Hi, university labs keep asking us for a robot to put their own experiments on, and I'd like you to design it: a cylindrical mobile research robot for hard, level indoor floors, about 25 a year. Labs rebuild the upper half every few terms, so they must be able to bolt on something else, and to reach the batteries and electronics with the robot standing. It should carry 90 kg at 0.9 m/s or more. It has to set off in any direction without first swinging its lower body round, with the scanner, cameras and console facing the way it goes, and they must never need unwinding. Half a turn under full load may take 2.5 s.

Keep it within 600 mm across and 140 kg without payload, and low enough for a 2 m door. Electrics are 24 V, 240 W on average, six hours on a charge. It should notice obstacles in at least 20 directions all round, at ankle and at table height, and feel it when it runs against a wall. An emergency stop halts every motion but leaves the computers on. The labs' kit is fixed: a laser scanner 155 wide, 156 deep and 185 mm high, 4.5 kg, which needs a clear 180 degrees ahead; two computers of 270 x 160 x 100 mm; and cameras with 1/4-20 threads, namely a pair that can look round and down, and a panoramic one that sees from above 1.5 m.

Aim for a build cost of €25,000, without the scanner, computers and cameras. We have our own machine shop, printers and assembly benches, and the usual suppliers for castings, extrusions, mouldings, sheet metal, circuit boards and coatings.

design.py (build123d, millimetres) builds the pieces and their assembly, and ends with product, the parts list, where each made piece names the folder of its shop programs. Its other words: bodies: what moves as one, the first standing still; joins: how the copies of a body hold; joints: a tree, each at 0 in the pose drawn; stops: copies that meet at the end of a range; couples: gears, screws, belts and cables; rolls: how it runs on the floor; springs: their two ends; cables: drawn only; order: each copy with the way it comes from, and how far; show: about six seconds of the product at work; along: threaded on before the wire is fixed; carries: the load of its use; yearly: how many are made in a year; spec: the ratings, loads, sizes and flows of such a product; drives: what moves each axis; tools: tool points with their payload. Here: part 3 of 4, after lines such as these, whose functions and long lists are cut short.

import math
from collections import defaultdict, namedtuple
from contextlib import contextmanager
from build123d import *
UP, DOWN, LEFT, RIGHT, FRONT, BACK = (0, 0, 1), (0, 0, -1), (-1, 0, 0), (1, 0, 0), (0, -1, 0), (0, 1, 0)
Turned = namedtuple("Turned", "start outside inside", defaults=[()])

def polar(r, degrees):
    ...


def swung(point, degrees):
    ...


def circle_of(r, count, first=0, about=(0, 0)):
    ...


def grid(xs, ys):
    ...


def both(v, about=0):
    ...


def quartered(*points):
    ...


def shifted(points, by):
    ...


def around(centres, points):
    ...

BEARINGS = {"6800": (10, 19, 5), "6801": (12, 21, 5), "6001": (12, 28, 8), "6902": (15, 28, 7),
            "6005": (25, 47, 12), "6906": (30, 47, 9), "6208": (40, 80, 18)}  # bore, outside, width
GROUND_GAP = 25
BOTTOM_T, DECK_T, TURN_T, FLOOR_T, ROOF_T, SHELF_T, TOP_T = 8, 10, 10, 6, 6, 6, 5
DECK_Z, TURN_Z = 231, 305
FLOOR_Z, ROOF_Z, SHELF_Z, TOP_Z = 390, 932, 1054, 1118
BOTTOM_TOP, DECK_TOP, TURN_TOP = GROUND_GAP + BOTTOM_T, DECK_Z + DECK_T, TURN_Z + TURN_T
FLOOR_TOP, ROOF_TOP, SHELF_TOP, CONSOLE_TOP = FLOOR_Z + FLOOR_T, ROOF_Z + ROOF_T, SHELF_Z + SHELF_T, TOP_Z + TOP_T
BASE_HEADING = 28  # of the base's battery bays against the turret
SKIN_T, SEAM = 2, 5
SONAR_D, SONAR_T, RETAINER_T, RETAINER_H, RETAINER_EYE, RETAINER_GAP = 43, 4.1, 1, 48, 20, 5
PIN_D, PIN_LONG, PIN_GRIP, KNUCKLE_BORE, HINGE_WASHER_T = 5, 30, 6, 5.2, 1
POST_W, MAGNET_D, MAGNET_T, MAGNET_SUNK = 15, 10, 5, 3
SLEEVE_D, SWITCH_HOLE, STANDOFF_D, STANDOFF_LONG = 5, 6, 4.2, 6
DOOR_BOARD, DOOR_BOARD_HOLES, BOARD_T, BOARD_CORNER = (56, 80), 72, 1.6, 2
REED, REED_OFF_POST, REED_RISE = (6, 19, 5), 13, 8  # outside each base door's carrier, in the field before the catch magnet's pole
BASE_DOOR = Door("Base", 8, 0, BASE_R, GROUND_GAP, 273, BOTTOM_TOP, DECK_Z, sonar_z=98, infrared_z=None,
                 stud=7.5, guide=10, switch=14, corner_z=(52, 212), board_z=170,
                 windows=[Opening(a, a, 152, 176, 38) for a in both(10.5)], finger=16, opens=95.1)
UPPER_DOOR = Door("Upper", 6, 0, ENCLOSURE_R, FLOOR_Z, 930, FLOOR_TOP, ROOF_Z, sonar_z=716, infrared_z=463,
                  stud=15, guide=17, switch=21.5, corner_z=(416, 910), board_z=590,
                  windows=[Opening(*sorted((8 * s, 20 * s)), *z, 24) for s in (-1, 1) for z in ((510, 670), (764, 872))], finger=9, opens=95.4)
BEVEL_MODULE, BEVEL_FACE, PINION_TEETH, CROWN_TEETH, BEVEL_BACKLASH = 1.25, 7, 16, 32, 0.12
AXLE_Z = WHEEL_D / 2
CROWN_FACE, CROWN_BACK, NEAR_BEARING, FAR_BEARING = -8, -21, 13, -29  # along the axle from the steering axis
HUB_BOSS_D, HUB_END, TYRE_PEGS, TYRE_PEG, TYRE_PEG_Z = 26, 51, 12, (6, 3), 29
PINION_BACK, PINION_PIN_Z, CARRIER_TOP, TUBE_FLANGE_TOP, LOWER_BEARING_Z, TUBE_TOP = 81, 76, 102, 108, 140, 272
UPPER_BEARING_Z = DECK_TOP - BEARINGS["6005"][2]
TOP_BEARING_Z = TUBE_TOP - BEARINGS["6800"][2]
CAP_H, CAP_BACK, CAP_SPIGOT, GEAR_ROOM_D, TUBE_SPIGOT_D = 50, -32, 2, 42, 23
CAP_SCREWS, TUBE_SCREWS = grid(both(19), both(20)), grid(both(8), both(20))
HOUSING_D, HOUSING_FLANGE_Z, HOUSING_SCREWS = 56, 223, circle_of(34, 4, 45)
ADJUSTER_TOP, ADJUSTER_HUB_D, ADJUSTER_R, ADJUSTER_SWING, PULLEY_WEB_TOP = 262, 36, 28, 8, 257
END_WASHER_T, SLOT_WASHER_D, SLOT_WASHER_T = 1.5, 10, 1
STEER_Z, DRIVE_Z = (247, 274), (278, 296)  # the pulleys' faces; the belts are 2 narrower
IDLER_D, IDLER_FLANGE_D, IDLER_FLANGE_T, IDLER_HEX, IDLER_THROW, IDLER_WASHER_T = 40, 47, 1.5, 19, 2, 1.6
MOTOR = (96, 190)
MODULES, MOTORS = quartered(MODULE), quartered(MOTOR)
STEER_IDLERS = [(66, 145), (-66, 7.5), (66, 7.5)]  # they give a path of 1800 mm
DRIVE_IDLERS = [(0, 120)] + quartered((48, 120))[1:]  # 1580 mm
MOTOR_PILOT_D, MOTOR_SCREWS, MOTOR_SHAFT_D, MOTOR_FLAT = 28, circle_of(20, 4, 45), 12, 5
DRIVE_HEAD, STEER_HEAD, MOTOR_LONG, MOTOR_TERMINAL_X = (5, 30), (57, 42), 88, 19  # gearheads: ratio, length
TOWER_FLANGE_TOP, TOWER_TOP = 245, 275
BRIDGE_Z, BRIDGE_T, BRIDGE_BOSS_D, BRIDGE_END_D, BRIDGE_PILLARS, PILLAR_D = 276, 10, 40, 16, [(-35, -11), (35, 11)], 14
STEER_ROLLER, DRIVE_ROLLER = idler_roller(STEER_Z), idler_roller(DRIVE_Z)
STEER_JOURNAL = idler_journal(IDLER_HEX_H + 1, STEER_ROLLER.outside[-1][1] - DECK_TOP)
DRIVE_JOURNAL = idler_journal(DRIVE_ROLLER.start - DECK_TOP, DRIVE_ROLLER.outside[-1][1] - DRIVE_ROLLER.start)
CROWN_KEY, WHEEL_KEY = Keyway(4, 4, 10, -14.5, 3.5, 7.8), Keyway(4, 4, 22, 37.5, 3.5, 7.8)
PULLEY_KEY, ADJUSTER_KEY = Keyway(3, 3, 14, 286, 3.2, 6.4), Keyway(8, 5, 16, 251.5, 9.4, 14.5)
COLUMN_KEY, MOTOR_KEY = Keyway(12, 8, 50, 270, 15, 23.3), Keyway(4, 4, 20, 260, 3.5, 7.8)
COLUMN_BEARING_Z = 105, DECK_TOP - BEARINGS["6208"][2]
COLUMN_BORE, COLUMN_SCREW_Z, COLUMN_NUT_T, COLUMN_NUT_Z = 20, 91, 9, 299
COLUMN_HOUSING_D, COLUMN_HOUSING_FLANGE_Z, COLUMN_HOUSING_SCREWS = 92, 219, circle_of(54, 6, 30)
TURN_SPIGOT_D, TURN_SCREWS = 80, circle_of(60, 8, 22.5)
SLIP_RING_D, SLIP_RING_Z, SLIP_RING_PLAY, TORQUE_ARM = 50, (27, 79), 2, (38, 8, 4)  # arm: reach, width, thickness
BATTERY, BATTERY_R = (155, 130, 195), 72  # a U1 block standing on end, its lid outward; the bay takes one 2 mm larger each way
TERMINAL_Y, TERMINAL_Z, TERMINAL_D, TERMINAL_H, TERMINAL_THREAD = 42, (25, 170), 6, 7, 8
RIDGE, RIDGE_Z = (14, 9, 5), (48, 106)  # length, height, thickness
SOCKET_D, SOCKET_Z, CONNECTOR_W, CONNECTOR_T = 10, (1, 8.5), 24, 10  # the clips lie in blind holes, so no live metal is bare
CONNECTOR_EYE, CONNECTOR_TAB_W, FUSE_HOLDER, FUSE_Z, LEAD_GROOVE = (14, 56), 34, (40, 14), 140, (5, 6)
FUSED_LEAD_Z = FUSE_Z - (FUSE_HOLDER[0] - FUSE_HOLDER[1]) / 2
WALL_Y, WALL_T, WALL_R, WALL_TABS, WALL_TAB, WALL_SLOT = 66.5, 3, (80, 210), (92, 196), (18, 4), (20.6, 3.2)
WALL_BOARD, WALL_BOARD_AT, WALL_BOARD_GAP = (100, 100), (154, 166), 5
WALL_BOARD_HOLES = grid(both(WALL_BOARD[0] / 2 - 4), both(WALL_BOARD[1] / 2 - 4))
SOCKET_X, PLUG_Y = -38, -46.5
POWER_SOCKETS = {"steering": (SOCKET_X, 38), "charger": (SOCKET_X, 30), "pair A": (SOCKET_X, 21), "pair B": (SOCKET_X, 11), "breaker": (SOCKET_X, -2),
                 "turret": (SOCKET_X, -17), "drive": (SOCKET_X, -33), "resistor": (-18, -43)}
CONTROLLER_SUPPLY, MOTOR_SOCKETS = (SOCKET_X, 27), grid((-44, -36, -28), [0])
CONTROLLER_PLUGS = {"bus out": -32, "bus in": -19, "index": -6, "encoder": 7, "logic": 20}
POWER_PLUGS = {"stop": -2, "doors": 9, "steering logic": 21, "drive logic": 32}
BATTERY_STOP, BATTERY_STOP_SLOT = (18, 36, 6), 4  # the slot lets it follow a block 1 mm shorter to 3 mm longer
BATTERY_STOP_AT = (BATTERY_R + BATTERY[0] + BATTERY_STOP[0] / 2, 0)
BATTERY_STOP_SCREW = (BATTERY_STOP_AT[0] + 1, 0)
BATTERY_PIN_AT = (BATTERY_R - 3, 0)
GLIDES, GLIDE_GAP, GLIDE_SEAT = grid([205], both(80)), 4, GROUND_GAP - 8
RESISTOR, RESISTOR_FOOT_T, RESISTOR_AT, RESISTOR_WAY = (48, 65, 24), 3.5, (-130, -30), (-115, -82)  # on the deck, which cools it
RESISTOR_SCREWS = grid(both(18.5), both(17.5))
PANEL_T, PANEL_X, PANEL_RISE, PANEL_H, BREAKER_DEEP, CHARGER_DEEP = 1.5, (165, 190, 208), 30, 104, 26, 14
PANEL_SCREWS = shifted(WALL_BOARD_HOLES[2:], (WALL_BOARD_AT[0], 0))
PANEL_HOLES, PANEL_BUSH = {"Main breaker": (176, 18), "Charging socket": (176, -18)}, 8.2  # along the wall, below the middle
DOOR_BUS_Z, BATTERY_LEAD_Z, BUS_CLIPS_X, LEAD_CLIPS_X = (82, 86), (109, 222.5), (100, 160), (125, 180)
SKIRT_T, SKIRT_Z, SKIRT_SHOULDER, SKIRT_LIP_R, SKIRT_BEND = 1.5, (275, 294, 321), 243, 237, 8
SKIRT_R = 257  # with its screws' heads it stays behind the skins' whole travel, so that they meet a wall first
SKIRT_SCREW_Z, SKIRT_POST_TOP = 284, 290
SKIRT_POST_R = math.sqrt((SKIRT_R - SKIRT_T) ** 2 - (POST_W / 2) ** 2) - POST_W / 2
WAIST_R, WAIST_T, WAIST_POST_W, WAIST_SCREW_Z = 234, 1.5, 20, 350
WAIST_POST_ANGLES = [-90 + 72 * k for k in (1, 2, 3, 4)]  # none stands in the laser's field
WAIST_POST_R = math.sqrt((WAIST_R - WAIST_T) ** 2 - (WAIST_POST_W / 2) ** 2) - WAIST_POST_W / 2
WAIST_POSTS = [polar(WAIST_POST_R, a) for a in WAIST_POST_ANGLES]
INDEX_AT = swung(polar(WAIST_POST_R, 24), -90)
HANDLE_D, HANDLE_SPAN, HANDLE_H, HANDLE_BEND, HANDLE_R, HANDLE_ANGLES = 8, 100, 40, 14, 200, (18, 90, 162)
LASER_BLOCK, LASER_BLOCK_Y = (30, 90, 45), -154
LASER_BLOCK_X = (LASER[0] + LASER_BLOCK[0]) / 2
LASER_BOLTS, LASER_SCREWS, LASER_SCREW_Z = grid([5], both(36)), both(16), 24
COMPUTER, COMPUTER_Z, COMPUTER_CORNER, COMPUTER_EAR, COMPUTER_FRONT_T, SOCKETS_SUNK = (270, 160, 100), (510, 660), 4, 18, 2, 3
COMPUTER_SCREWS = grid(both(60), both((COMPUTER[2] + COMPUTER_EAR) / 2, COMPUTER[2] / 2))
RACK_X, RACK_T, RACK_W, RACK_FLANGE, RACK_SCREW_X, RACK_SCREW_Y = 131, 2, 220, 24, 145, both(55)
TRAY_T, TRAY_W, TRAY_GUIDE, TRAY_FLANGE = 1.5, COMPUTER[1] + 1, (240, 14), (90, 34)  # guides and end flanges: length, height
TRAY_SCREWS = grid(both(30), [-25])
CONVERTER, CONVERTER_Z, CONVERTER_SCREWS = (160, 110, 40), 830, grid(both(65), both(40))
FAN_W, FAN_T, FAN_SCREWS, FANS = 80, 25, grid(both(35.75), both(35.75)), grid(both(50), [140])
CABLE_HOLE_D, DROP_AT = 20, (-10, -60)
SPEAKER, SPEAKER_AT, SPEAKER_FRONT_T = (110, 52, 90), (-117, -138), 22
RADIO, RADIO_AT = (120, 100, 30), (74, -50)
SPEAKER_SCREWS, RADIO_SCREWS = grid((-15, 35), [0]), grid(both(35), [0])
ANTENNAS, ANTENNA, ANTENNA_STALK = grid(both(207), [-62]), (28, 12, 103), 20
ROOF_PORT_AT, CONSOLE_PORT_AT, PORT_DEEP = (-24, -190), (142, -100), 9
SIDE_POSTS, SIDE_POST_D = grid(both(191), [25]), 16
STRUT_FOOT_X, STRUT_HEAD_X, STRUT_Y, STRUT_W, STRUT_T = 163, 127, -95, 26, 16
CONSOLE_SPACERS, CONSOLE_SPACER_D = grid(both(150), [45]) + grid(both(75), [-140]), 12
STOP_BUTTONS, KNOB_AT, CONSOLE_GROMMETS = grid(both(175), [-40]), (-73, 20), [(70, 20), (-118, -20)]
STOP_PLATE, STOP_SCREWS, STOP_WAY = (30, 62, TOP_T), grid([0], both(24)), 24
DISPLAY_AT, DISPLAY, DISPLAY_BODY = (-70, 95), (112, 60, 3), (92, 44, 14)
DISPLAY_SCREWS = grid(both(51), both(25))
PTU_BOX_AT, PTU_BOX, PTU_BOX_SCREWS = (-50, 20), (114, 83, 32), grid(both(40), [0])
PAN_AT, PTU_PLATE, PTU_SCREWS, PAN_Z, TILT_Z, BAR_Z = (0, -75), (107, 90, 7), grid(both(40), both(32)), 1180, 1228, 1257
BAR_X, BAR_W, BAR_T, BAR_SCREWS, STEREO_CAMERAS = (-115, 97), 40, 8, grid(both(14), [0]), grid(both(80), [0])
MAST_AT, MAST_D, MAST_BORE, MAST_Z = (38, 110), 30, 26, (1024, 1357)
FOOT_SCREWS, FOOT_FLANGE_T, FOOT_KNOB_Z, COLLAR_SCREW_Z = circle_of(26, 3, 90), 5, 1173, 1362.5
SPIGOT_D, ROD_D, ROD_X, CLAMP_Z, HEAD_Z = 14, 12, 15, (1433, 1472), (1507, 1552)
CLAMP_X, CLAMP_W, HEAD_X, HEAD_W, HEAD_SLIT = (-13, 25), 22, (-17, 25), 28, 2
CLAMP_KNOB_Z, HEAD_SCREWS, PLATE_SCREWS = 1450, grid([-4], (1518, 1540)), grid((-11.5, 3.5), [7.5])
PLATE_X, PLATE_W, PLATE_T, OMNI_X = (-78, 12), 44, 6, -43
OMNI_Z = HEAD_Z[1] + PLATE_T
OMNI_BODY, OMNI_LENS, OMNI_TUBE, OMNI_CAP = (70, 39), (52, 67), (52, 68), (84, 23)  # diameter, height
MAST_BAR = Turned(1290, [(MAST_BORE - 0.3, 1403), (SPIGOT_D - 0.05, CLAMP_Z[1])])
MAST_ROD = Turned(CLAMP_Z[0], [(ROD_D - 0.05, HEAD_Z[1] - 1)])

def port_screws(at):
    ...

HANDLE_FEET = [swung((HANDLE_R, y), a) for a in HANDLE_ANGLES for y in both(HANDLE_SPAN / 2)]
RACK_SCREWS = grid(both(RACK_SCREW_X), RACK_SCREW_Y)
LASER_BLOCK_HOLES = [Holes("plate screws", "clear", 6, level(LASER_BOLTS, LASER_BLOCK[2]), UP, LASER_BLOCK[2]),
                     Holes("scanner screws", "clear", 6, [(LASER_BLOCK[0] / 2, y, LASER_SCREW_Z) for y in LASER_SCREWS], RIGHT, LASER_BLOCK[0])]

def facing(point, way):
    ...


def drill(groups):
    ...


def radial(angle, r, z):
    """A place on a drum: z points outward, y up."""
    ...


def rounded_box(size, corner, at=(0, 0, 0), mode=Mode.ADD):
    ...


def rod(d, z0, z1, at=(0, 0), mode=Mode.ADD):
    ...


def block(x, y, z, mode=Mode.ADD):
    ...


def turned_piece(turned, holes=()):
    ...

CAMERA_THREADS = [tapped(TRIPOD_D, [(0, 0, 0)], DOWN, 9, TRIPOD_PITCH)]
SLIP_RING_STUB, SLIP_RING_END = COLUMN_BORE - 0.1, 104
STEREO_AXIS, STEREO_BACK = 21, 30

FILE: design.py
def make_stereo_camera():
    with BuildPart() as camera:
        block(both(15), (-14, STEREO_BACK), both(15, STEREO_AXIS))
        fillet(camera.edges().filter_by(Axis.Y), 4)
        rounded_box((22, 28, 7), 3)
        with Locations(facing((0, -14, STEREO_AXIS), FRONT)):
            add(turned_piece(Turned(-1, [(20, 5), (24, 14), (22, 17), (25, 23)], [(1, 20), (19, 23)])))
        drill(CAMERA_THREADS)
    return camera.part


OMNI_LENS_TOP = OMNI_BODY[1] + OMNI_LENS[1]
OMNI_TUBE_TOP = OMNI_LENS_TOP + OMNI_TUBE[1]


def make_omni_camera():
    (d, high), lens = OMNI_BODY, OMNI_LENS[0]
    return turned_piece(Turned(0, [(d, high - 6), (d - 8, high), (lens, high + 14), (lens + 3, high + 32), (lens - 4, OMNI_LENS_TOP - 12), (lens + 2, OMNI_LENS_TOP)]), CAMERA_THREADS)


def make_omni_mirror():
    with BuildPart() as mirror_:
        with BuildSketch(Plane.XZ):
            with BuildLine():
                Polyline((22, OMNI_TUBE_TOP), (0, OMNI_TUBE_TOP), (0, OMNI_TUBE_TOP - 18))
                TangentArc((0, OMNI_TUBE_TOP - 18), (22, OMNI_TUBE_TOP), tangent=(1, 0))
            make_face()
        revolve(axis=Axis.Z)
    return mirror_.part


def make_omni_cap():
    with BuildPart() as cap:
        rod(OMNI_CAP[0], OMNI_TUBE_TOP, OMNI_TUBE_TOP + OMNI_CAP[1])
        fillet(cap.edges().filter_by(GeomType.CIRCLE), 4)
    return cap.part


# ================================================================ where each copy goes, in the order of assembly
# Every screw and plain nut goes in with medium thread locker, but for the knobs and the camera screws.
AT, BODIES, JOINS, STEPS = defaultdict(list), defaultdict(list, base=[]), [], [[]]
BASE, FLIP = Rot(0, 0, BASE_HEADING), Rot(180, 0, 0)


def spot(place, point=(0, 0, 0)):
    return [round(v, 3) for v in (place * Pos(*point)).position]


def heading(place, way=UP):
    return [round(v, 5) for v in (place * Pos(*way)).position - place.position]


def lay(piece, body, place):
    AT[piece].append(place)
    BODIES[body].append(f"{piece}-{len(AT[piece])}")
    return BODIES[body][-1]


def put(piece, body, places, way=UP, travel=40, join=None):
    """Copies of one piece, each brought in from way, in its own axes. join: (the copy that takes them, how)."""
    names, by_way = [], defaultdict(list)
    for place in places if isinstance(places, list) else [places]:
        names.append(lay(piece, body, place))
        by_way[tuple(heading(place, way))].append(names[-1])
    STEPS[-1] += [{"put": copies, "from": list(direction), "travel": travel} for direction, copies in by_way.items()]
    JOINS.extend([name, *join] for name in names if join)
    return names if isinstance(places, list) else names[0]


def put_unit(parts, place, way=UP, travel=40):
    """The parts of one bought unit: (piece, body), or (piece, body, its place within the unit)."""
    names = [lay(piece, body, place * (within[0] if within else Pos())) for piece, body, *within in parts]
    STEPS[-1].append({"put": names, "from": heading(place, way), "travel": travel})
    return names


def put_bearing(name, inner_body, outer_body, place, way, travel, shaft=None, housing=None, on_shaft="press"):
    """shaft, housing: the copy that a ring is fast in; the other ring slides."""
    inner, outer = put_unit([(f"{name} inner", inner_body), (f"{name} outer", outer_body)], place, way, travel)
    JOINS.extend(join for join in ([inner, shaft, on_shaft], [outer, housing, "press"]) if join[1])


def put_in_place(piece, body, place, how):
    STEPS[-1].append({"put": [lay(piece, body, place)], "in_place": how})
    return BODIES[body][-1]

@contextmanager
def group(name, way=UP, travel=100, **how):
    """What is built on the bench first, and then brought in as one."""
    STEPS.append([])
    yield
    steps = STEPS.pop()
    STEPS[-1] += [{"group": name, "steps": steps}, {"put": [f"@{name}"], **(how or {"from": list(way), "travel": travel})}]


def above(points, z, frame=Pos()):
    return [frame * Pos(x, y, z) for x, y in points]


def below(points, z, frame=Pos()):
    return [place * FLIP for place in above(points, z, frame)]


def fit_wheel_carrier(n, at):
    carrier, wheel, shaft = f"carrier {n}", f"wheel {n}", f"shaft {n}"
    axle = at * Pos(0, 0, AXLE_Z) * Rot(0, 90, 0)
    put("Wheel carrier", carrier, at)
    with group(f"axle {n}", LEFT, 90):
        pin = put("Axle", wheel, axle)
        put_bearing("Axle bearing", wheel, carrier, axle * Pos(0, 0, NEAR_BEARING), UP, 45, pin)
        put("Crown key", wheel, axle * Pos(0, 0, CROWN_KEY.z), RIGHT, 10)
        put("Bevel crown", wheel, axle * FLIP, UP, 30)
        put_bearing("Axle bearing", wheel, carrier, axle * Pos(0, 0, FAR_BEARING), DOWN, 15, pin)
    put("Carrier cap", carrier, axle, DOWN, 20)  # it shuts the grease in
    put("Cap screw M4x20", carrier, below(CAP_SCREWS, CAP_BACK, axle))
    with group(f"steering tube {n}", UP, 50):
        tube_ = put("Steering tube", carrier, at)
        spindle = put("Drive shaft", shaft, at, UP, 220)
        put_bearing("Shaft bearing", shaft, carrier, at * Pos(0, 0, PINION_BACK), DOWN, 30, spindle)
        put_bearing("Shaft bearing", shaft, carrier, at * Pos(0, 0, TOP_BEARING_Z), UP, 40, spindle)
        put("Bevel pinion", shaft, at * Pos(0, 0, AXLE_Z), DOWN, 25)
        put("Pinion pin", shaft, at * facing((-8, 0, PINION_PIN_Z), RIGHT), UP, 25, (spindle, "press"))
    put("Cap screw M5x16", carrier, above(TUBE_SCREWS, TUBE_FLANGE_TOP, at))
    put_bearing("Lower steering bearing", carrier, "base", at * Pos(0, 0, LOWER_BEARING_Z), UP, 190, tube_)
    put("Axle spacer", wheel, axle, UP, 35)
    put("Axle key", wheel, axle * Pos(0, 0, WHEEL_KEY.z), RIGHT, 10)
    with group(f"wheel {n}", RIGHT, 45):
        hub = put("Wheel hub", wheel, axle)
        JOINS.append([put_in_place("Tyre", wheel, axle, "poured"), hub, "overmould"])
    put("End washer", wheel, axle * Pos(0, 0, HUB_END), UP, 10)
    put("Button screw M4x12", wheel, axle * Pos(0, 0, HUB_END + END_WASHER_T))


def fit_wheel_module(n, centre):
    carrier, shaft, at = f"carrier {n}", f"shaft {n}", Pos(*swung(centre, BASE_HEADING))
    with group(f"wheel carrier {n}", DOWN, 260):
        fit_wheel_carrier(n, at)
    put_bearing("Upper steering bearing", carrier, "base", at * Pos(0, 0, UPPER_BEARING_Z), UP, 80, f"Steering tube-{n}")
    put("Adjuster key", carrier, at * Pos(0, 0, ADJUSTER_KEY.z), RIGHT, 10)
    put("Wheel adjuster", carrier, at, UP, 70)
    put("Steering pulley", carrier, at, UP, 60)
    put("Tube locknut", carrier, at * Pos(0, 0, ADJUSTER_TOP), UP, 50)
    slots = circle_of(ADJUSTER_R, 3, 60)
    put("Slot washer", carrier, above(slots, PULLEY_WEB_TOP, at))
    put("Cap screw M5x16", carrier, above(slots, PULLEY_WEB_TOP + SLOT_WASHER_T, at))
    put("Pulley key", shaft, at * Pos(0, 0, PULLEY_KEY.z), RIGHT, 10)
    put("Drive pulley", shaft, at)
    put("End washer", shaft, at * Pos(0, 0, DRIVE_Z[1]), UP, 10)
    put("Button screw M4x12", shaft, at * Pos(0, 0, DRIVE_Z[1] + END_WASHER_T))


def fit_column():
    put("Column housing", "base", BASE, DOWN)
    put("Cap screw M6x20", "base", below(COLUMN_HOUSING_SCREWS, COLUMN_HOUSING_FLANGE_Z, BASE))
    with group("column", DOWN, 230):
        column = put("Column", "turret", Pos())
        put_bearing("Column bearing", "turret", "base", Pos(0, 0, COLUMN_BEARING_Z[0]), DOWN, 50, column)
        put("Column locknut", "turret", Pos(0, 0, COLUMN_BEARING_Z[0] - COLUMN_NUT_T), DOWN)
    put_bearing("Column bearing", "turret", "base", Pos(0, 0, COLUMN_BEARING_Z[1]), UP, 100, column)
    put("Column key", "turret", Pos(0, 0, COLUMN_KEY.z), RIGHT, 15)
    put("Column pulley", "turret", Pos(), UP, 80)


def fit_motor(k):
    """The first one steers. It and the first drive motor carry an encoder."""
    kind, body = ("Drive", f"drive motor {k}") if k else ("Steering", "steering motor")
    at, head, faces = BASE * Pos(*MOTORS[k]), (DRIVE_HEAD if k else STEER_HEAD)[1], DRIVE_Z if k else STEER_Z
    encoder = [(f"{kind} encoder", "base", Pos(0, 0, -head - MOTOR_LONG))] * (k < 2)
    _, shaft, *_ = put_unit([(f"{kind} motor", "base"), (f"{kind} motor shaft", body)] + encoder, at * Pos(0, 0, DECK_Z) * Rot(0, 0, 90 * k), DOWN, 70)
    at *= Rot(0, 0, 90 * k)
    if k:
        tower = put("Motor tower", "base", at, UP, 70)
        put_bearing("Tower bearing", body, "base", at * Pos(0, 0, TOWER_TOP - BEARINGS["6801"][2]), UP, 35, shaft, tower, "glue")  # retaining compound
    put(f"Button screw M4x{20 if k else 16}", "base", above(MOTOR_SCREWS, TOWER_FLANGE_TOP if k else DECK_TOP, at))
    put(f"{kind} motor pulley", body, at, UP, 50)
    put("Set screw M4x8", body, at * facing((-MOTOR_FLAT - 8, 0, sum(faces) / 2), LEFT), UP, 15)


def fit_idler(kind, n, centre, turned, journal):
    body, at = f"{kind.lower()} idler {n}", BASE * Pos(*centre)
    top, hexagon_up = DECK_TOP + journal.outside[-1][1], kind == "Steering"
    if hexagon_up:
        put("Idler spacer", "base", at * Pos(0, 0, DECK_TOP))
    else:
        put("Drive idler stud", "base", at * Pos(0, 0, DECK_TOP))
    with group(body):
        roller = put(f"{kind} idler", body, at)
        put_bearing("Idler bearing", "base", body, at * Pos(0, 0, turned.start), DOWN, 15, housing=roller)
        put_bearing("Idler bearing", "base", body, at * Pos(0, 0, turned.outside[-1][1] - BEARINGS["6902"][2]), UP, 15, housing=roller)
    if hexagon_up:
        put("Steering idler stud", "base", at * Pos(0, 0, top) * FLIP, DOWN, 60)
    put("Idler washer", "base", at * Pos(IDLER_THROW, 0, top), UP, 10)
    put(f"Hexagon bolt M6x{55 if hexagon_up else 65}", "base", at * Pos(IDLER_THROW, 0, top + IDLER_WASHER_T), UP, 75)


def fit_motor_bridge():
    """It lifts off its bearing when the steering belt is changed."""
    at = BASE * Pos(*MOTOR)
    put_bearing("Bridge bearing", "steering motor", "base", at * Pos(0, 0, BRIDGE_Z), UP, 30, "Steering motor shaft-1", on_shaft="glue")  # retaining compound
    put("Bridge pillar", "base", above(BRIDGE_PILLARS, DECK_TOP, at))
    put("Motor bridge", "base", at * Pos(0, 0, BRIDGE_Z))
    put("Cap screw M6x55", "base", above(BRIDGE_PILLARS, BRIDGE_Z + BRIDGE_T, at), UP, 65)


def fit_deck():
    put("Deck", "base", BASE * Pos(0, 0, DECK_Z))
    fit_column()
    for k in range(4):
        fit_motor(k)
    put("Module housing", "base", above(MODULES, 0, BASE), DOWN)
    put("Cap screw M5x16", "base", below(around(MODULES, HOUSING_SCREWS), HOUSING_FLANGE_Z, BASE))
    put("Index sensor", "base", BASE * Pos(*INDEX_AT, DECK_Z), DOWN, 80)
    put("Sensor nut", "base", BASE * Pos(*INDEX_AT, DECK_TOP), UP, 70)
    put("Braking resistor", "base", BASE * Pos(*RESISTOR_AT, DECK_TOP))
    put("Button screw M4x10", "base", above(shifted(RESISTOR_SCREWS, RESISTOR_AT), DECK_TOP + RESISTOR_FOOT_T, BASE))
    put("Skirt post", "base", [bay * Pos(SKIRT_POST_R, 0, DECK_TOP) for bay in BAYS])
    put("Sunk screw M5x20", "base", below(quartered((SKIRT_POST_R, 0)), DECK_Z, BASE))


def fit_transmission():
    """The wheel carriers come up through the bottom plate. With the skirt raised, an L-key sets the wheels and two open spanners
    the idlers, from the side; the two inner steering idlers are set once, before the drive belt goes on.
    Both belts run round the column: to change one, the enclosure and the turning plate are unscrewed."""
    for n, centre in enumerate(MODULES, 1):
        fit_wheel_module(n, centre)
    for kind, centres, *shapes in (("Steering", STEER_IDLERS, STEER_ROLLER, STEER_JOURNAL), ("Drive", DRIVE_IDLERS, DRIVE_ROLLER, DRIVE_JOURNAL)):
        for n, centre in enumerate(centres, 1):
            fit_idler(kind, n, centre, *shapes)
    put_in_place("Steering belt", "base", BASE, "wound")
    fit_motor_bridge()
    put_in_place("Drive belt", "base", BASE, "wound")
    put("Column flange", "turret", Pos(), UP, 50)
    put("Column locknut", "turret", Pos(0, 0, COLUMN_NUT_Z))


BAYS = [BASE * Rot(0, 0, 90 * k) for k in range(4)]
ON_WALL = Plane((WALL_BOARD_AT[0], WALL_Y + WALL_T, WALL_BOARD_AT[1]), x_dir=LEFT, z_dir=BACK).location
WALL_BOARDS = ["Motor controller", "Motor controller", "Power board"]


def fit_bay_walls(k, bay):
    """The clips keep the cables off the wheels and the deck. Boards and panel are screwed to their walls on the bench."""
    bus = grid(BUS_CLIPS_X, [sum(DOOR_BUS_Z) / 2])
    for side, clips in ((-1, bus), (1, bus + grid(LEAD_CLIPS_X, BATTERY_LEAD_Z))):
        with group(f"bay wall {2 * k + 1 + (side > 0)}"):
            wall = put("Bay wall", "base", bay * Pos(0, side * WALL_Y + WALL_T * (side > 0)) * Rot(90, 0, 0), BACK)
            put("Cable clip", "base", [bay * Plane((x, side * (WALL_Y + WALL_T), z), x_dir=RIGHT, z_dir=(0, side, 0)).location for x, z in clips],
                UP, 15, (wall, "glue"))
            if side > 0 and k < len(WALL_BOARDS):
                fit_wall_board(k, WALL_BOARDS[k])
            elif side > 0:
                fit_switch_panel(bay * Plane((0, WALL_Y + WALL_T, WALL_BOARD_AT[1]), x_dir=RIGHT, z_dir=BACK).location)


def fit_switch_panel(at):
    with group("switch panel", heading(at), 20):
        put("Switch panel", "base", at)
        for name, bush in PANEL_HOLES.items():
            put(name, "base", at * Pos(*bush, PANEL_RISE), DOWN)
            put("Panel nut", "base", at * Pos(*bush, PANEL_RISE + PANEL_T), UP, 20)
    put("Sunk screw M3x8", "base", below(PANEL_SCREWS, -WALL_T, at))
    put("Nut M3", "base", above(PANEL_SCREWS, PANEL_T, at), UP, 15)


def fit_wall_board(k, board):
    at = BAYS[k] * ON_WALL
    with group(f"wall board {k + 1}", heading(at), 30):
        put(board, "base", at * Pos(0, 0, WALL_BOARD_GAP))
        put("Wall standoff", "base", above(WALL_BOARD_HOLES, 0, at), DOWN, 15)
        put("Nut M3", "base", above(WALL_BOARD_HOLES, WALL_BOARD_GAP + BOARD_T, at), UP, 15)
    put("Sunk screw M3x6", "base", below(WALL_BOARD_HOLES, -WALL_T, at), UP, 15)


def fit_posts(piece, door, body, frame, plate_t):
    for angle in door.middles:
        at = frame * Rot(0, 0, angle + door.post_angle) * Pos(door.post_r, 0, door.stands_on)
        post = put(piece, body, at)
        put("Door magnet", body, at * facing((POST_W / 2 - MAGNET_SUNK, 0, door.post_long / 2), RIGHT), UP, 15, (post, "glue"))
    put("Sunk screw M6x20", body, below(door.posts, door.stands_on - plate_t, frame))


def fit_battery(n, bay):
    at = bay * Pos(BATTERY_R, 0, BOTTOM_TOP)
    lid, poles = at * Plane.YZ.offset(BATTERY[0]).location, grid([TERMINAL_Y], TERMINAL_Z)
    with group(f"battery {n}", heading(bay, RIGHT), 200):
        battery = put("Battery", "base", at, join=("Bottom plate-1", "rests"))
        posts = put("Battery post", "base", above(poles, 0, lid), UP, 20)
        put("Battery ridge", "base", [lid * Plane.YZ.offset(TERMINAL_Y - RIDGE[2] / 2).location * Pos(z, RIDGE[1] / 2) for z in RIDGE_Z], BACK, 20, (battery, "glue"))
    put("Battery stop", "base", bay * Pos(*BATTERY_STOP_AT, BOTTOM_TOP), RIGHT)
    put("Cap screw M5x12", "base", bay * Pos(*BATTERY_STOP_SCREW, BOTTOM_TOP + BATTERY_STOP[2]))
    with group(f"connector {n}", heading(bay, RIGHT), 40):
        connector = put("Connector plate", "base", lid)
        clips = put("Battery clip", "base", above(poles, 0, lid), DOWN, 15, (connector, "press"))
        put("Battery fuse", "base", lid, DOWN, 15, (connector, "glue"))
    JOINS.extend([clip, post, "clamp"] for clip, post in zip(clips, posts))


DOOR_PARTS = {}


def fit_door(door, n, at):
    hinged, floating = f"{door.name.lower()} door {n}", f"{door.name.lower()} bumper {n}"
    outward = lambda pairs, r: [at * radial(a, r, z) for a, z in pairs]
    inward = lambda pairs, r: [place * FLIP for place in outward(pairs, r)]
    guides, studs = grid(both(door.guide), door.corner_z), grid(both(door.stud), door.rows)
    standoffs = grid([0], both(DOOR_BOARD_HOLES / 2, door.board_z))
    skin_ = put(f"{door.name} door", floating, at, RIGHT)
    put("Guide stud", floating, inward(guides, door.r), DOWN, 15, (skin_, "press"))
    put("Retainer stud", floating, inward(studs, door.r), DOWN, 15, (skin_, "press"))
    put("Sonar", floating, outward(grid(door.sensors, [door.sonar_z]), door.sonar_r), DOWN, 15)
    if door.infrared_z:
        put("Infrared sensor", floating, outward(grid(door.sensors, [door.infrared_z]), door.sonar_r), DOWN, 15)
    put("Retainer spacer", floating, inward(studs, door.retainer_r + RETAINER_GAP), UP, 15)
    retainers = put(f"{door.name} retainer", floating, [at * Pos(0, 0, z) for z in door.rows], LEFT)
    put("Nut M3", floating, inward(studs, door.retainer_r - RETAINER_T), UP, 15)
    springs = put("Door spring", hinged, outward(guides, door.carrier_r), DOWN, 15)
    with group(f"{hinged} carrier", heading(at, LEFT), 50):
        carrier = put(f"{door.name} carrier", hinged, at)
        put("Board standoff", hinged, inward(standoffs, door.carrier_r), DOWN, 15, (carrier, "press"))
        striker = put("Door striker", hinged, inward([(door.post_angle, door.latch_z)], door.striker_r), UP, 15, (carrier, "press"))[0]
        put("Door board", hinged, inward([(0, door.board_z)], door.carrier_r - STANDOFF_LONG))
        put("Button screw M3x6", hinged, inward(standoffs, door.carrier_r - STANDOFF_LONG - BOARD_T), UP, 15)
        if door is BASE_DOOR:
            put("Door interlock", hinged, outward([(door.reed_angle, door.latch_z + REED_RISE)], door.carrier_r + 0.05), UP, 15, (carrier, "glue"))
        switches = [put_unit([("Touch switch", hinged), ("Switch lever", hinged)], place, UP, 15)
                    for place in outward(grid(both(door.switch), door.corner_z), door.carrier_r)]
        JOINS.extend([switch, carrier, "snap"] for switch, _ in switches)
    sleeves = put("Sleeve nut", floating, inward(guides, door.inner_r - 0.05), UP, 20)
    DOOR_PARTS[door.name, n] = dict(at=at, hinged=hinged, floating=floating, skin=skin_, carrier=carrier, striker=striker, retainer=retainers[0],
                                    sleeve=sleeves[0], springs=list(zip(springs, guides)))


def fit_base():
    door = BASE_DOOR
    bottom = put("Bottom plate", "base", BASE * Pos(0, 0, GROUND_GAP))
    put("Battery pin", "base", above(quartered(BATTERY_PIN_AT), GROUND_GAP, BASE), DOWN, 20, (bottom, "press"))
    fit_posts("Frame post", door, "base", BASE, BOTTOM_T)
    glides = quartered(*GLIDES)
    put("Glide", "base", above(glides, 0, BASE), DOWN)
    put("Slot washer", "base", below(glides, GLIDE_SEAT, BASE))
    put("Cap screw M5x16", "base", below(glides, GLIDE_SEAT - SLOT_WASHER_T, BASE))
    for k, bay in enumerate(BAYS):
        fit_bay_walls(k, bay)
    with group("deck", UP, 260):
        fit_deck()
    put("Cap screw M6x20", "base", above(door.posts, DECK_TOP, BASE))
    put_unit([("Slip ring stator", "base"), ("Slip ring rotor", "turret")], BASE, DOWN, 90)
    put("Set screw M5x8", "turret", facing((SLIP_RING_STUB / 2 + 8, 0, COLUMN_SCREW_Z), RIGHT), UP, 15)
    fit_transmission()
    for n, bay in enumerate(BAYS, 1):
        fit_battery(n, bay)
    put("Hinge washer", "base", [BASE * Rot(0, 0, a) * Pos(*door.pin, BOTTOM_TOP) for a in door.middles], RIGHT, 30)
    for n, angle in enumerate(door.middles, 1):
        at = BASE * Rot(0, 0, angle)
        with group(f"base door {n}", heading(at, RIGHT), 60):
            fit_door(door, n, at)
    put("Hinge pin", "base", above(door.pins, GROUND_GAP, BASE), DOWN, 35, (bottom, "press"))
    put("Hinge pin", "base", below(door.pins, DECK_TOP, BASE), DOWN, 70, ("Deck-1", "press"))


def fit_waist():
    with group("turning plate"):
        put("Turning plate", "turret", Pos(0, 0, TURN_Z))
        put("Waist post", "turret", [Rot(0, 0, a) * Pos(WAIST_POST_R, 0, TURN_TOP) for a in WAIST_POST_ANGLES])
        put("Cap screw M6x20", "turret", below(WAIST_POSTS[:1], TURN_Z))
        put("Sunk screw M6x20", "turret", below(WAIST_POSTS[1:], TURN_Z))
        put("Handle", "turret", [Rot(0, 0, a) * Pos(HANDLE_R, 0, TURN_TOP) * Rot(0, 0, 90) for a in HANDLE_ANGLES])
        put("Sunk screw M5x20", "turret", below(HANDLE_FEET, TURN_Z))
    put("Cap screw M6x20", "turret", above(TURN_SCREWS, TURN_TOP))
    put("Skirt", "base", BASE * Pos(0, 0, SKIRT_Z[2]) * FLIP, DOWN, 130)
    put("Button screw M4x10", "base", [BASE * radial(a, SKIRT_R, SKIRT_SCREW_Z) for a in (0, 90, 180, 270)], UP, 20)
    blocks = [Pos(s * LASER_BLOCK_X, LASER_BLOCK_Y, TURN_TOP) * Rot(0, 0, 90 - 90 * s) for s in (-1, 1)]
    with group("laser scanner"):
        put_unit([("Laser scanner", "turret"), ("Laser window", "turret")], Pos(0, 0, TURN_TOP))
        put("Laser block", "turret", blocks, RIGHT)
        put("Cap screw M6x40", "turret", [at * facing(p, RIGHT) for at in blocks for p in LASER_BLOCK_HOLES[1].points], UP, 50)
    put("Cap screw M6x55", "turret", [place for at in blocks for place in above(LASER_BOLTS, LASER_BLOCK[2], at)], UP, 65)
    put("Waist band", "turret", Pos(), UP, 200)
    put("Black screw M4x8", "turret", [radial(a, WAIST_R, WAIST_SCREW_Z) for a in WAIST_POST_ANGLES], UP, 20)


ON_RACK = Plane((RACK_X + RACK_T, 0, CONVERTER_Z), x_dir=BACK, z_dir=RIGHT).location


def fit_enclosure():
    door, ears = UPPER_DOOR, around(grid([0], COMPUTER_Z), COMPUTER_SCREWS)
    with group("enclosure frame", UP, 130):
        floor = put("Enclosure floor", "turret", Pos(0, 0, FLOOR_Z))
        put("Hinge pin", "turret", above(door.pins, FLOOR_Z), DOWN, 35, (floor, "press"))
        put("Hinge washer", "turret", above(door.pins, FLOOR_TOP))
        for side in (1, -1):
            with group(f"rack side {'right' if side > 0 else 'left'}"):
                rack = put("Rack side", "turret", Rot(0, 0, 90 - 90 * side))
                put("Clinch nut M5", "turret", below(grid([side * RACK_SCREW_X], RACK_SCREW_Y), ROOF_Z - RACK_T), UP, 15, (rack, "press"))
                if side > 0:
                    put("Power converter", "turret", ON_RACK)
                    put("Button screw M4x10", "turret", below(CONVERTER_SCREWS, -RACK_T, ON_RACK))
                else:
                    put("Clinch nut M4", "turret", [facing((-RACK_X, y, z), RIGHT) for y, z in ears], UP, 15, (rack, "press"))
        put("Button screw M5x8", "turret", above(RACK_SCREWS, FLOOR_TOP + RACK_T))
        for n, z in enumerate(COMPUTER_Z, 1):
            ends = lambda x, way: [Pos(0, 0, z) * facing((s * x, *at), (s * way, 0, 0)) for s in (-1, 1) for at in TRAY_SCREWS]
            with group(f"tray {n}", UP, ROOF_Z - COMPUTER_Z[0] + 50):
                tray = put("Computer tray", "turret", Pos(0, 0, z))
                put("Clinch nut M4", "turret", ends(RACK_X - TRAY_T, -1), UP, 15, (tray, "press"))
            put("Button screw M4x8", "turret", ends(RACK_X + RACK_T, 1))
        fit_posts("Upright", door, "turret", Pos(), FLOOR_T)
    put("Cap screw M6x20", "turret", above(WAIST_POSTS, FLOOR_TOP))
    put("Computer", "turret", [Pos(0, 0, z) for z in COMPUTER_Z], LEFT, 400)
    put("Button screw M4x8", "turret", [facing((-RACK_X - RACK_T - COMPUTER_FRONT_T, y, z), LEFT) for y, z in ears])
    for n, angle in enumerate(door.middles, 1):
        at = Rot(0, 0, angle)
        with group(f"upper door {n}", path=[[0, 0, PIN_LONG], [60 * v for v in heading(at, RIGHT)]]):
            fit_door(door, n, at)
    with group("roof"):
        fit_roof()
    put("Sunk screw M6x20", "turret", above(door.posts, ROOF_TOP))
    put("Sunk screw M5x12", "turret", above(RACK_SCREWS, ROOF_TOP))
    put("Hinge pin", "turret", below(door.pins, ROOF_TOP), DOWN, 35, ("Roof-1", "press"))


def fit_port(at, z):
    put("Port", "turret", Pos(*at, z))
    put("Button screw M3x6", "turret", above(port_screws(at), z + 1))


def fit_roof():
    roof = put("Roof", "turret", Pos(0, 0, ROOF_Z))
    put("Console post", "turret", above(SIDE_POSTS, ROOF_TOP))
    put("Console strut", "turret", [Pos(0, STRUT_Y, ROOF_TOP) * Rot(0, 0, a) for a in (0, 180)])
    put("Cap screw M6x20", "turret", below(SIDE_POSTS + grid(both(STRUT_FOOT_X), [STRUT_Y]), ROOF_Z))
    put_unit([("Speaker cabinet", "turret"), ("Speaker front", "turret")], Pos(*SPEAKER_AT, ROOF_TOP))
    put("Radio", "turret", Pos(*RADIO_AT, ROOF_TOP), BACK, 120)
    put("Button screw M4x12", "turret", below(shifted(SPEAKER_SCREWS, SPEAKER_AT) + shifted(RADIO_SCREWS, RADIO_AT), ROOF_Z))
    put("Fan", "turret", above(FANS, ROOF_Z - FAN_T), DOWN)
    put("Cap screw M4x30", "turret", below(around(FANS, FAN_SCREWS), ROOF_Z - FAN_T))
    put("Antenna", "turret", above(ANTENNAS, ROOF_TOP))
    put("Panel nut", "turret", below(ANTENNAS, ROOF_Z), UP, 20)
    put("Grommet", "turret", Pos(*DROP_AT, ROOF_TOP), UP, 15, (roof, "snap"))
    fit_port(ROOF_PORT_AT, ROOF_TOP)


PAN, TILT, MAST = Pos(*PAN_AT, PAN_Z), Pos(*PAN_AT, TILT_Z), Pos(*MAST_AT)


def fit_console():
    with group("console shelf"):
        shelf = put("Console shelf", "turret", Pos(0, 0, SHELF_Z))
        put("Console spacer", "turret", above(CONSOLE_SPACERS, SHELF_TOP))
        put("Cap screw M5x16", "turret", below(CONSOLE_SPACERS, SHELF_Z))
        put("Pan-tilt controller", "turret", Pos(*PTU_BOX_AT, SHELF_TOP))
        put("Button screw M4x16", "turret", below(shifted(PTU_BOX_SCREWS, PTU_BOX_AT), SHELF_Z))
        put("Grommet", "turret", Pos(*DROP_AT, SHELF_TOP), UP, 15, (shelf, "snap"))
    put("Cap screw M6x20", "turret", above(grid(both(STRUT_HEAD_X), [STRUT_Y]), SHELF_TOP))
    with group("console"):
        top = put("Console top", "turret", Pos(0, 0, TOP_Z))
        put("Console band", "turret", Pos(), DOWN, 20, (top, "weld"))  # TIG, from inside
        put_unit([("Pan base", "turret", Pos(0, 0, CONSOLE_TOP - PAN_Z)), ("Pan body", "pan"), ("Tilt bracket", "tilt", Pos(0, 0, TILT_Z - PAN_Z))], PAN)
        put("Button screw M5x10", "turret", below(shifted(PTU_SCREWS, PAN_AT), TOP_Z))
        for n, at in enumerate(STOP_BUTTONS, 1):
            with group(f"stop button {n}"):
                put("Stop plate", "turret", Pos(*at, CONSOLE_TOP))
                put_unit([("Stop switch", "turret"), ("Stop button", "turret")], Pos(*at, CONSOLE_TOP + TOP_T))
                put("Stop nut", "turret", below([at], CONSOLE_TOP))
        put("Button screw M5x10", "turret", above(around(STOP_BUTTONS, STOP_SCREWS), CONSOLE_TOP + TOP_T))
        put("Console knob", "turret", Pos(*KNOB_AT, CONSOLE_TOP))
        put("Knob nut", "turret", below([KNOB_AT], TOP_Z))
        put("Display", "turret", Pos(*DISPLAY_AT, CONSOLE_TOP))
        put("Button screw M3x8", "turret", above(shifted(DISPLAY_SCREWS, DISPLAY_AT), CONSOLE_TOP + DISPLAY[2]))
        put("Console grommet", "turret", above(CONSOLE_GROMMETS, CONSOLE_TOP), UP, 15, (top, "snap"))
        fit_port(CONSOLE_PORT_AT, CONSOLE_TOP)
    put("Sunk screw M5x16", "turret", above(CONSOLE_SPACERS + SIDE_POSTS, CONSOLE_TOP))
    bar = Pos(*PAN_AT, BAR_Z)
    put("Camera bar", "tilt", bar)
    put("Sunk screw M5x16", "tilt", above(BAR_SCREWS, BAR_T, bar))
    put("Stereo camera", "tilt", above(STEREO_CAMERAS, BAR_T, bar))
    put("Camera screw", "tilt", below(STEREO_CAMERAS, 0, bar), UP, 20)


def fit_mast():
    put("Mast foot", "turret", MAST)
    put("Button screw M5x10", "turret", above(FOOT_SCREWS, CONSOLE_TOP + FOOT_FLANGE_T, MAST))
    mast = put("Mast tube", "turret", MAST, UP, 180)
    put("Mast knob", "turret", MAST * facing((MAST_D / 2 + 14, 0, FOOT_KNOB_Z), RIGHT), UP, 20)
    put("Mast collar", "turret", MAST, UP, 20, (mast, "glue"))
    put("Mast bar", "turret", MAST, UP, 90)
    put("Set screw M5x5", "turret", MAST * facing((0, MAST_BAR.outside[0][0] / 2 + 5, COLLAR_SCREW_Z), BACK), UP, 15)
    put("Mast clamp", "turret", MAST, UP, 50)
    put("Mast knob", "turret", MAST * facing((-MAST_BAR.outside[1][0] / 2 - 14, 0, CLAMP_KNOB_Z), LEFT), UP, 20)
    rod_ = put("Mast rod", "turret", MAST * Pos(ROD_X, 0), UP, 50)
    put("Set screw M5x5", "turret", MAST * facing((ROD_X, MAST_ROD.outside[0][0] / 2 + 5, CLAMP_KNOB_Z), BACK), UP, 15)
    put("Mast head", "turret", MAST, UP, 50, (rod_, "clamp"))
    put("Cap screw M5x25", "turret", [MAST * facing((x, -HEAD_W / 2, z), FRONT) for x, z in HEAD_SCREWS])
    put("Camera plate", "turret", MAST * Pos(0, 0, HEAD_Z[1]))
    put("Sunk screw M4x12", "turret", above(PLATE_SCREWS, OMNI_Z, MAST))
    put_unit([(name, "turret") for name in ("Panoramic camera", "Panoramic tube", "Panoramic mirror", "Panoramic cap")], MAST * Pos(OMNI_X, 0, OMNI_Z))
    put("Camera screw", "turret", MAST * Pos(OMNI_X, 0, HEAD_Z[1]) * FLIP, UP, 20)


fit_base()
fit_waist()
fit_enclosure()
fit_console()
fit_mast()


# ================================================================ motion
def hinge(name, on, at, axis=UP, moves=None, **more):
    return {"name": name, "type": "hinge", "on": on, "moves": moves or name, "at": list(at), "axis": list(axis), **more}


def belted(follows, drive, follower, driver, belt, **more):
    return {"follows": follows, "drive": drive, "between": [follower, driver], "belt": belt, **more}


JOINTS = [hinge("steering", "base", (0, 0, DECK_TOP), moves="turret"),
          hinge("pan", "turret", spot(PAN), range=[-159, 159]), hinge("tilt", "pan", spot(TILT), RIGHT, range=[-31, 47]),
          hinge("steering motor", "base", spot(BASE, (*MOTORS[0], DECK_TOP)))]
COUPLES = [belted("steering motor", "steering", "Steering motor pulley-1", "Column pulley-1", "Steering belt-1")]
STOPS, SPRINGS = [], []
BEVEL_RATIO = CROWN_TEETH / PINION_TEETH

for n, centre in enumerate(MODULES, 1):
    x, y = swung(centre, BASE_HEADING)
    JOINTS += [hinge(f"carrier {n}", "base", (x, y, DECK_Z)), hinge(f"wheel {n}", f"carrier {n}", (x, y, AXLE_Z), RIGHT),
               hinge(f"shaft {n}", f"carrier {n}", (x, y, TUBE_TOP))]
    COUPLES.append(belted(f"carrier {n}", "steering", f"Steering pulley-{n}", "Column pulley-1", "Steering belt-1"))
    if n == 1:
        COUPLES.append({"follows": "shaft 1", "drive": "wheel 1", "ratio": BEVEL_RATIO, "between": ["Bevel pinion-1", "Bevel crown-1"]})
    else:
        COUPLES += [belted(f"shaft {n}", "shaft 1", f"Drive pulley-{n}", "Drive pulley-1", "Drive belt-1"),
                    {"follows": f"wheel {n}", "drive": f"shaft {n}", "ratio": 1 / BEVEL_RATIO, "between": [f"Bevel crown-{n}", f"Bevel pinion-{n}"]}]
for n, centre in enumerate(MOTORS[1:], 1):
    JOINTS.append(hinge(f"drive motor {n}", "base", spot(BASE, (*centre, DECK_TOP))))
    COUPLES.append(belted(f"drive motor {n}", "shaft 1", f"Drive motor pulley-{n}", "Drive pulley-1", "Drive belt-1"))
for kind, centres, faces, drive, driver in (("Steering", STEER_IDLERS, STEER_Z, "steering", "Column pulley-1"), ("Drive", DRIVE_IDLERS, DRIVE_Z, "shaft 1", "Drive pulley-1")):
    for n, centre in enumerate(centres, 1):
        JOINTS.append(hinge(f"{kind.lower()} idler {n}", "base", spot(BASE, (*centre, faces[0]))))
        COUPLES.append(belted(f"{kind.lower()} idler {n}", drive, f"{kind} idler-{n}", driver, f"{kind} belt-1", crossed=True))

for door, frame, first_magnet in ((BASE_DOOR, "base", 0), (UPPER_DOOR, "turret", BASE_DOOR.count)):
    for n in range(1, door.count + 1):
        part, neighbour = DOOR_PARTS[door.name, n], DOOR_PARTS[door.name, n % door.count + 1]
        at, hinged, floating, magnet = part["at"], part["hinged"], part["floating"], f"Door magnet-{first_magnet + n}"
        JOINTS += [hinge(hinged, frame, spot(at, (*door.pin, door.stands_on)), range=[0, door.opens], holds_by=[magnet, part["striker"]]),
                   {"name": floating, "type": "slide", "on": hinged, "moves": floating, "at": spot(at, (door.r, 0, sum(door.corner_z) / 2)),
                    "axis": heading(at, LEFT), "range": [0, round(door.travel, 2)]}]
        STOPS += [{"joint": hinged, "at": 0, "between": [part["striker"], magnet]},
                  {"joint": hinged, "at": door.opens, "between": [part["skin"], neighbour["skin"]]},
                  {"joint": floating, "at": 0, "between": [part["sleeve"], part["carrier"]]},
                  {"joint": floating, "at": round(door.travel, 2), "between": [part["retainer"], part["carrier"]]}]
        SPRINGS += [{"copy": spring, "from": [hinged, spot(at * radial(a, door.carrier_r, z))], "to": [floating, spot(at * radial(a, door.r - SKIN_T, z))]}
                    for spring, (a, z) in part["springs"]]

# ================================================================ cables
# Supply rails
#   24 V, 10 A mean  two pairs of batteries, each battery fused at 30 A on its own connector; then the 35 A thermal breaker, for 22 A rated, 33 A peak
#   24 V drive       9.4 A, 19 A peak, fused at 20 A, through the soft-start switch and a relay for 20 A DC
#   24 V steering    3.1 A, 4 A peak, fused at 7.5 A, through the soft-start switch and a 16 A relay
#   24 V pan-tilt    0.6 A, fused at 2 A, from the steering relay through the slip ring to the pan-tilt controller
#   24 V logic       0.2 A, fused at 0.5 A, to both motor controllers; it stays on in a stop, so the encoders go on counting
#   24 V stop loop   0.07 A, fused at 0.2 A, through the slip ring, both stop buttons and the eight base doors' interlocks to the relays' coils
#   24 V turret      8.5 A, fused at 15 A, through the slip ring to the converter, and on to the scanner
#   12 V, 14 A       from the converter to the computers, which feed the fans, cameras and speaker, and with the data 0.45 A to the upper
#                    and 0.2 A to the lower chain of door boards; each door board makes its own 5 V
#   5 V, 1.2 A       from the converter to the computers, and on with the data to the display and radio
#   150 V, 0.3 mA    made on each door board for its sonars
# Drivers and inputs
#   drive motors 1-3      controller 2: bridge with a shunt, limited to 19 A, two 1.5 mm2 leads each; the first one's encoder
#   steering motor        controller 1: the same, limited to 4 A, two 1.5 mm2 leads; its encoder and the index sensor
#   pan and tilt steppers their own controller in the console, by one cable to the pan base
#   sonars, infrared sensors, touch switches and interlocks   each by its own lead to its door's board
#   door boards           two daisy chains, in and out along each hinge's axis, where the cables only twist
#   scanner, cameras, radio, speaker, display, ports   the computers' sockets
#   computers             a network lead joins the lower one, which drives the robot, with the upper one, which has the radio and the cameras
# An open stop loop cuts the drives three times over: it shuts down the bridges' gate drivers, opens the soft-start switch, and then
# drops both relays, which so neither make nor break the motors' current. The controllers see a relay that has not dropped, and move
# again only on a new command. No motor has a brake; the robot is for level floors. The dropped relays turn the drive motors over to
# 2 ohms on the deck, which halt it from full speed in about 0.4 m, and the steering motor to 12 ohms, which its belt bears.
CABLES = []
PLUS, MINUS, SIGNAL, LOOSE = "#c0281e plastic", "black plastic", "grey plastic", "black rubber"
HEAVY, LEAD, THIN, BEND = 4, 3, 1.5, 4  # diameters; corners are rounded to BEND diameters


def cable(d, finish, way):
    """way: (body, point) for both ends and each corner."""
    points = [Vector(p) for _, p in way]
    legs = [b - a for a, b in zip(points, points[1:])]
    cuts = [0] + [BEND * d * math.tan(math.radians(a.get_angle(b) / 2)) for a, b in zip(legs, legs[1:])] + [0]
    shares = [min(1, 0.95 * leg.length / (a + b + 0.01)) for leg, a, b in zip(legs, cuts, cuts[1:])]
    through = [(way[0][0], points[0], legs[0])]
    for k in range(1, len(legs)):
        cut = max(cuts[k] * min(shares[k - 1:k + 1]), 1)
        through += [(way[k][0], points[k] + leg.normalized() * cut * side, leg) for side, leg in ((-1, legs[k - 1]), (1, legs[k]))]
    through.append((way[-1][0], points[-1], legs[-1]))
    CABLES.append({"d": d, "finish": finish,
                   "through": [[body, [round(v, 2) for v in p], [round(v, 4) for v in leg.normalized()]] for body, p, leg in through]})


def on(body, *points, frame=Pos()):
    return [(body, spot(frame, p)) for p in points]

def in_bay(k, *points):
    return on("base", *points, frame=BAYS[k % 4])


# ---------------------------------------------------------------- base
# Each way begins at its terminal and ends on the diagonal, where a gap between two batteries leads into the central room.
WALL_FACE, ROOM_R, UNDER_BOARD_Z = WALL_Y + WALL_T, 58, 102
BOARD_FACE = WALL_FACE + WALL_BOARD_GAP + BOARD_T
OVER_PARTS, OVER_PLUGS = BOARD_FACE + 23.5, BOARD_FACE + 46


def from_socket(k, at, offset=0):
    """Out of an upright plug in a loop that lets it be pulled, and back between the board's parts and the wheel module."""
    x, z = WALL_BOARD_AT[0] - at[0], WALL_BOARD_AT[1] + at[1]
    return in_bay(k, (x, BOARD_FACE, z + offset / 2), (x, OVER_PLUGS, z + offset), *[(along, OVER_PARTS, z + offset) for along in (150, 116, OVER_PARTS)])


def from_plug(k, x, z=UNDER_BOARD_Z):
    lane, along = BOARD_FACE + 2.5, WALL_BOARD_AT[0] - x
    return in_bay(k, (along, lane, WALL_BOARD_AT[1] + PLUG_Y), (along, lane, z), (lane, lane, z))


def from_battery(k, plus):
    """From the fuse or the minus clip, along its groove and through the clips on the wall."""
    x, lane, run = BATTERY_R + BATTERY[0] + LEAD_GROOVE[1] / 2, WALL_FACE + 3, BATTERY_LEAD_Z[plus]
    y, z = TERMINAL_Y + (FUSE_HOLDER[1] if plus else SOCKET_D) / 2, BOTTOM_TOP + (FUSED_LEAD_Z if plus else TERMINAL_Z[0])
    to_wall = [(x, y, z), (x, lane, z), (x - 10, lane, z + 22), (x - 14, lane, run)]
    return in_bay(k, *to_wall, *[(100, lane, run)] * plus, (lane, lane, run - 14 * plus))


def from_resistor(z):
    (x, y), (hx, hy), high = RESISTOR_AT, RESISTOR_WAY, DECK_TOP + RESISTOR[2] / 2
    return (on("base", (x, y - RESISTOR[1] / 2, high), (hx, hy, high + 4), (hx, hy, DECK_Z - 10), frame=BASE)
            + in_bay(2, (92, 92, DECK_Z - 28), (92, 92, z)))


def motor_rear(k):
    return DECK_Z - (DRIVE_HEAD if k else STEER_HEAD)[1] - MOTOR_LONG


def from_motor(k, plus, z):
    (x, y), low = MOTOR, motor_rear(k) - 3
    if plus:
        return in_bay(k, (x + MOTOR_TERMINAL_X, y - 2, low), (x + 12, y - 22, low), (x - 11, y - 42, low + 4), (85, 85, z))
    return in_bay(k, (x - MOTOR_TERMINAL_X, y - 2, low), (x - MOTOR_TERMINAL_X, y - 42, low), (78, 78, z))


def from_encoder(k):
    (x, y), z, lane = MOTOR, motor_rear(k) - 5, WALL_FACE + 3.5
    return in_bay(k, (x - 9, y + 19, z), (lane, y + 17, z), (lane, y - 30, z), (lane, lane, UNDER_BOARD_Z))


def from_panel(name, back, offset):
    x, y = PANEL_HOLES[name]
    lane, z = WALL_FACE + PANEL_RISE - back + 4, WALL_BOARD_AT[1] - y + offset
    return in_bay(3, (x - 6, lane, z), (lane, lane, z))


def from_stator(k, z):
    return in_bay(k, (*polar(SLIP_RING_D / 2, 45), z))


def wire(d, finish, k0, start, k1, end):
    """Joins a way in bay k0 with one in bay k1, the short way round the column."""
    if k0 == k1:
        return cable(d, finish, start + end[-2::-1])
    turn_, z0, z1 = (k1 - k0 + 1) % 4 - 1, start[-1][1][2], end[-1][1][2]
    steps = 2 * abs(turn_)
    room = [(*polar(ROOM_R, 45 + 90 * turn_ * i / steps), z0 + (z1 - z0) * i / steps) for i in range(steps + 1)]
    cable(d, finish, start + in_bay(k0, *room) + end[::-1])


def wire_base():
    power = lambda name, offset=0: from_socket(2, POWER_SOCKETS[name], offset)
    for name, low, high in (("pair A", 0, 1), ("pair B", 3, 2)):
        plus = from_battery(high, True)
        if high == 2:  # beside its own board, it turns back in a loop
            plus[-2:] = in_bay(2, (88, WALL_FACE + 3, BATTERY_LEAD_Z[1]), (88, OVER_PARTS - 6, WALL_BOARD_AT[1] + POWER_SOCKETS[name][1] + 2))
        wire(HEAVY, PLUS, high, plus, 2, power(name, 2))
        wire(HEAVY, MINUS, low, from_battery(low, True), high, from_battery(high, False))
        wire(HEAVY, MINUS, low, from_battery(low, False), 2, power(name, -2))
    for index, (finish, side) in enumerate(((PLUS, 1), (MINUS, -1))):
        wire(HEAVY, PLUS, 3, from_panel("Main breaker", BREAKER_DEEP, 6 * side), 2, power("breaker", 4 * side))
        wire(LEAD, finish, 3, from_panel("Charging socket", CHARGER_DEEP, 3 * side), 2, power("charger", 1.5 * side))
        wire(LEAD, finish, 0, from_stator(0, 71 + 3 * side), 2, power("turret", 3 * side))
        for k, (name, d) in enumerate((("steering", LEAD), ("drive", HEAVY))):
            wire(d, finish, k, from_socket(k, CONTROLLER_SUPPLY, 2 * side), 2, power(name, 2 * side))
        for k in range(4):
            n = max(k - 1, 0)
            offset = side * (2 + LEAD * n)
            wire(LEAD, finish, k, from_motor(k, not index, WALL_BOARD_AT[1] + offset), min(k, 1), from_socket(min(k, 1), MOTOR_SOCKETS[n], offset))
    wire(LEAD, MINUS, 0, from_stator(0, 60), 2, power("turret"))  # for the pan-tilt controller
    wire(HEAVY, MINUS, 2, from_resistor(WALL_BOARD_AT[1] + POWER_SOCKETS["resistor"][1]), 2, power("resistor"))
    for k, name in enumerate(("steering logic", "drive logic")):
        wire(LEAD, SIGNAL, k, from_plug(k, CONTROLLER_PLUGS["logic"], UNDER_BOARD_Z + 6), 2, from_plug(2, POWER_PLUGS[name], UNDER_BOARD_Z + 3 + 3 * k))
    for k in range(2):
        wire(LEAD, SIGNAL, k, from_encoder(k), k, from_plug(k, CONTROLLER_PLUGS["encoder"]))
    x, y = swung(INDEX_AT, 90)
    wire(LEAD, SIGNAL, 3, in_bay(3, (x - 5, y - 1, DECK_Z - 5), (175, y - 8, DECK_Z - 5), (120, y - 8, DECK_Z - 5), (y - 8, y - 8, 200)), 0, from_plug(0, CONTROLLER_PLUGS["index"], UNDER_BOARD_Z + 3))
    wire(LEAD, SIGNAL, 3, from_stator(3, 62), 2, from_plug(2, POWER_PLUGS["stop"]))
    wire(LEAD, SIGNAL, 2, from_stator(2, 62), 1, from_plug(1, CONTROLLER_PLUGS["bus in"], UNDER_BOARD_Z + 3))
    wire(LEAD, SIGNAL, 1, from_plug(1, CONTROLLER_PLUGS["bus out"], UNDER_BOARD_Z - 2), 0, from_plug(0, CONTROLLER_PLUGS["bus in"], UNDER_BOARD_Z - 2))
    wire(LEAD, SIGNAL, 1, from_stator(1, 54), 0, from_base_door(1, 0))
    for n in range(1, BASE_DOOR.count):
        wire(LEAD, SIGNAL, (n - 1) // 2, from_base_door(n, 1), n // 2, from_base_door(n + 1, 0))
    wire(LEAD, SIGNAL, 3, from_base_door(BASE_DOOR.count, 1), 2, from_plug(2, POWER_PLUGS["doors"], UNDER_BOARD_Z - 3))


# ---------------------------------------------------------------- doors
def behind(door, angle, z, inset=5):
    return (*polar(door.inner_r - inset, angle), z)


def door_plug(door, side, y):
    return door.carrier_r - STANDOFF_LONG - BOARD_T - 2, side * (DOOR_BOARD[0] / 2 - 2), door.board_z - y
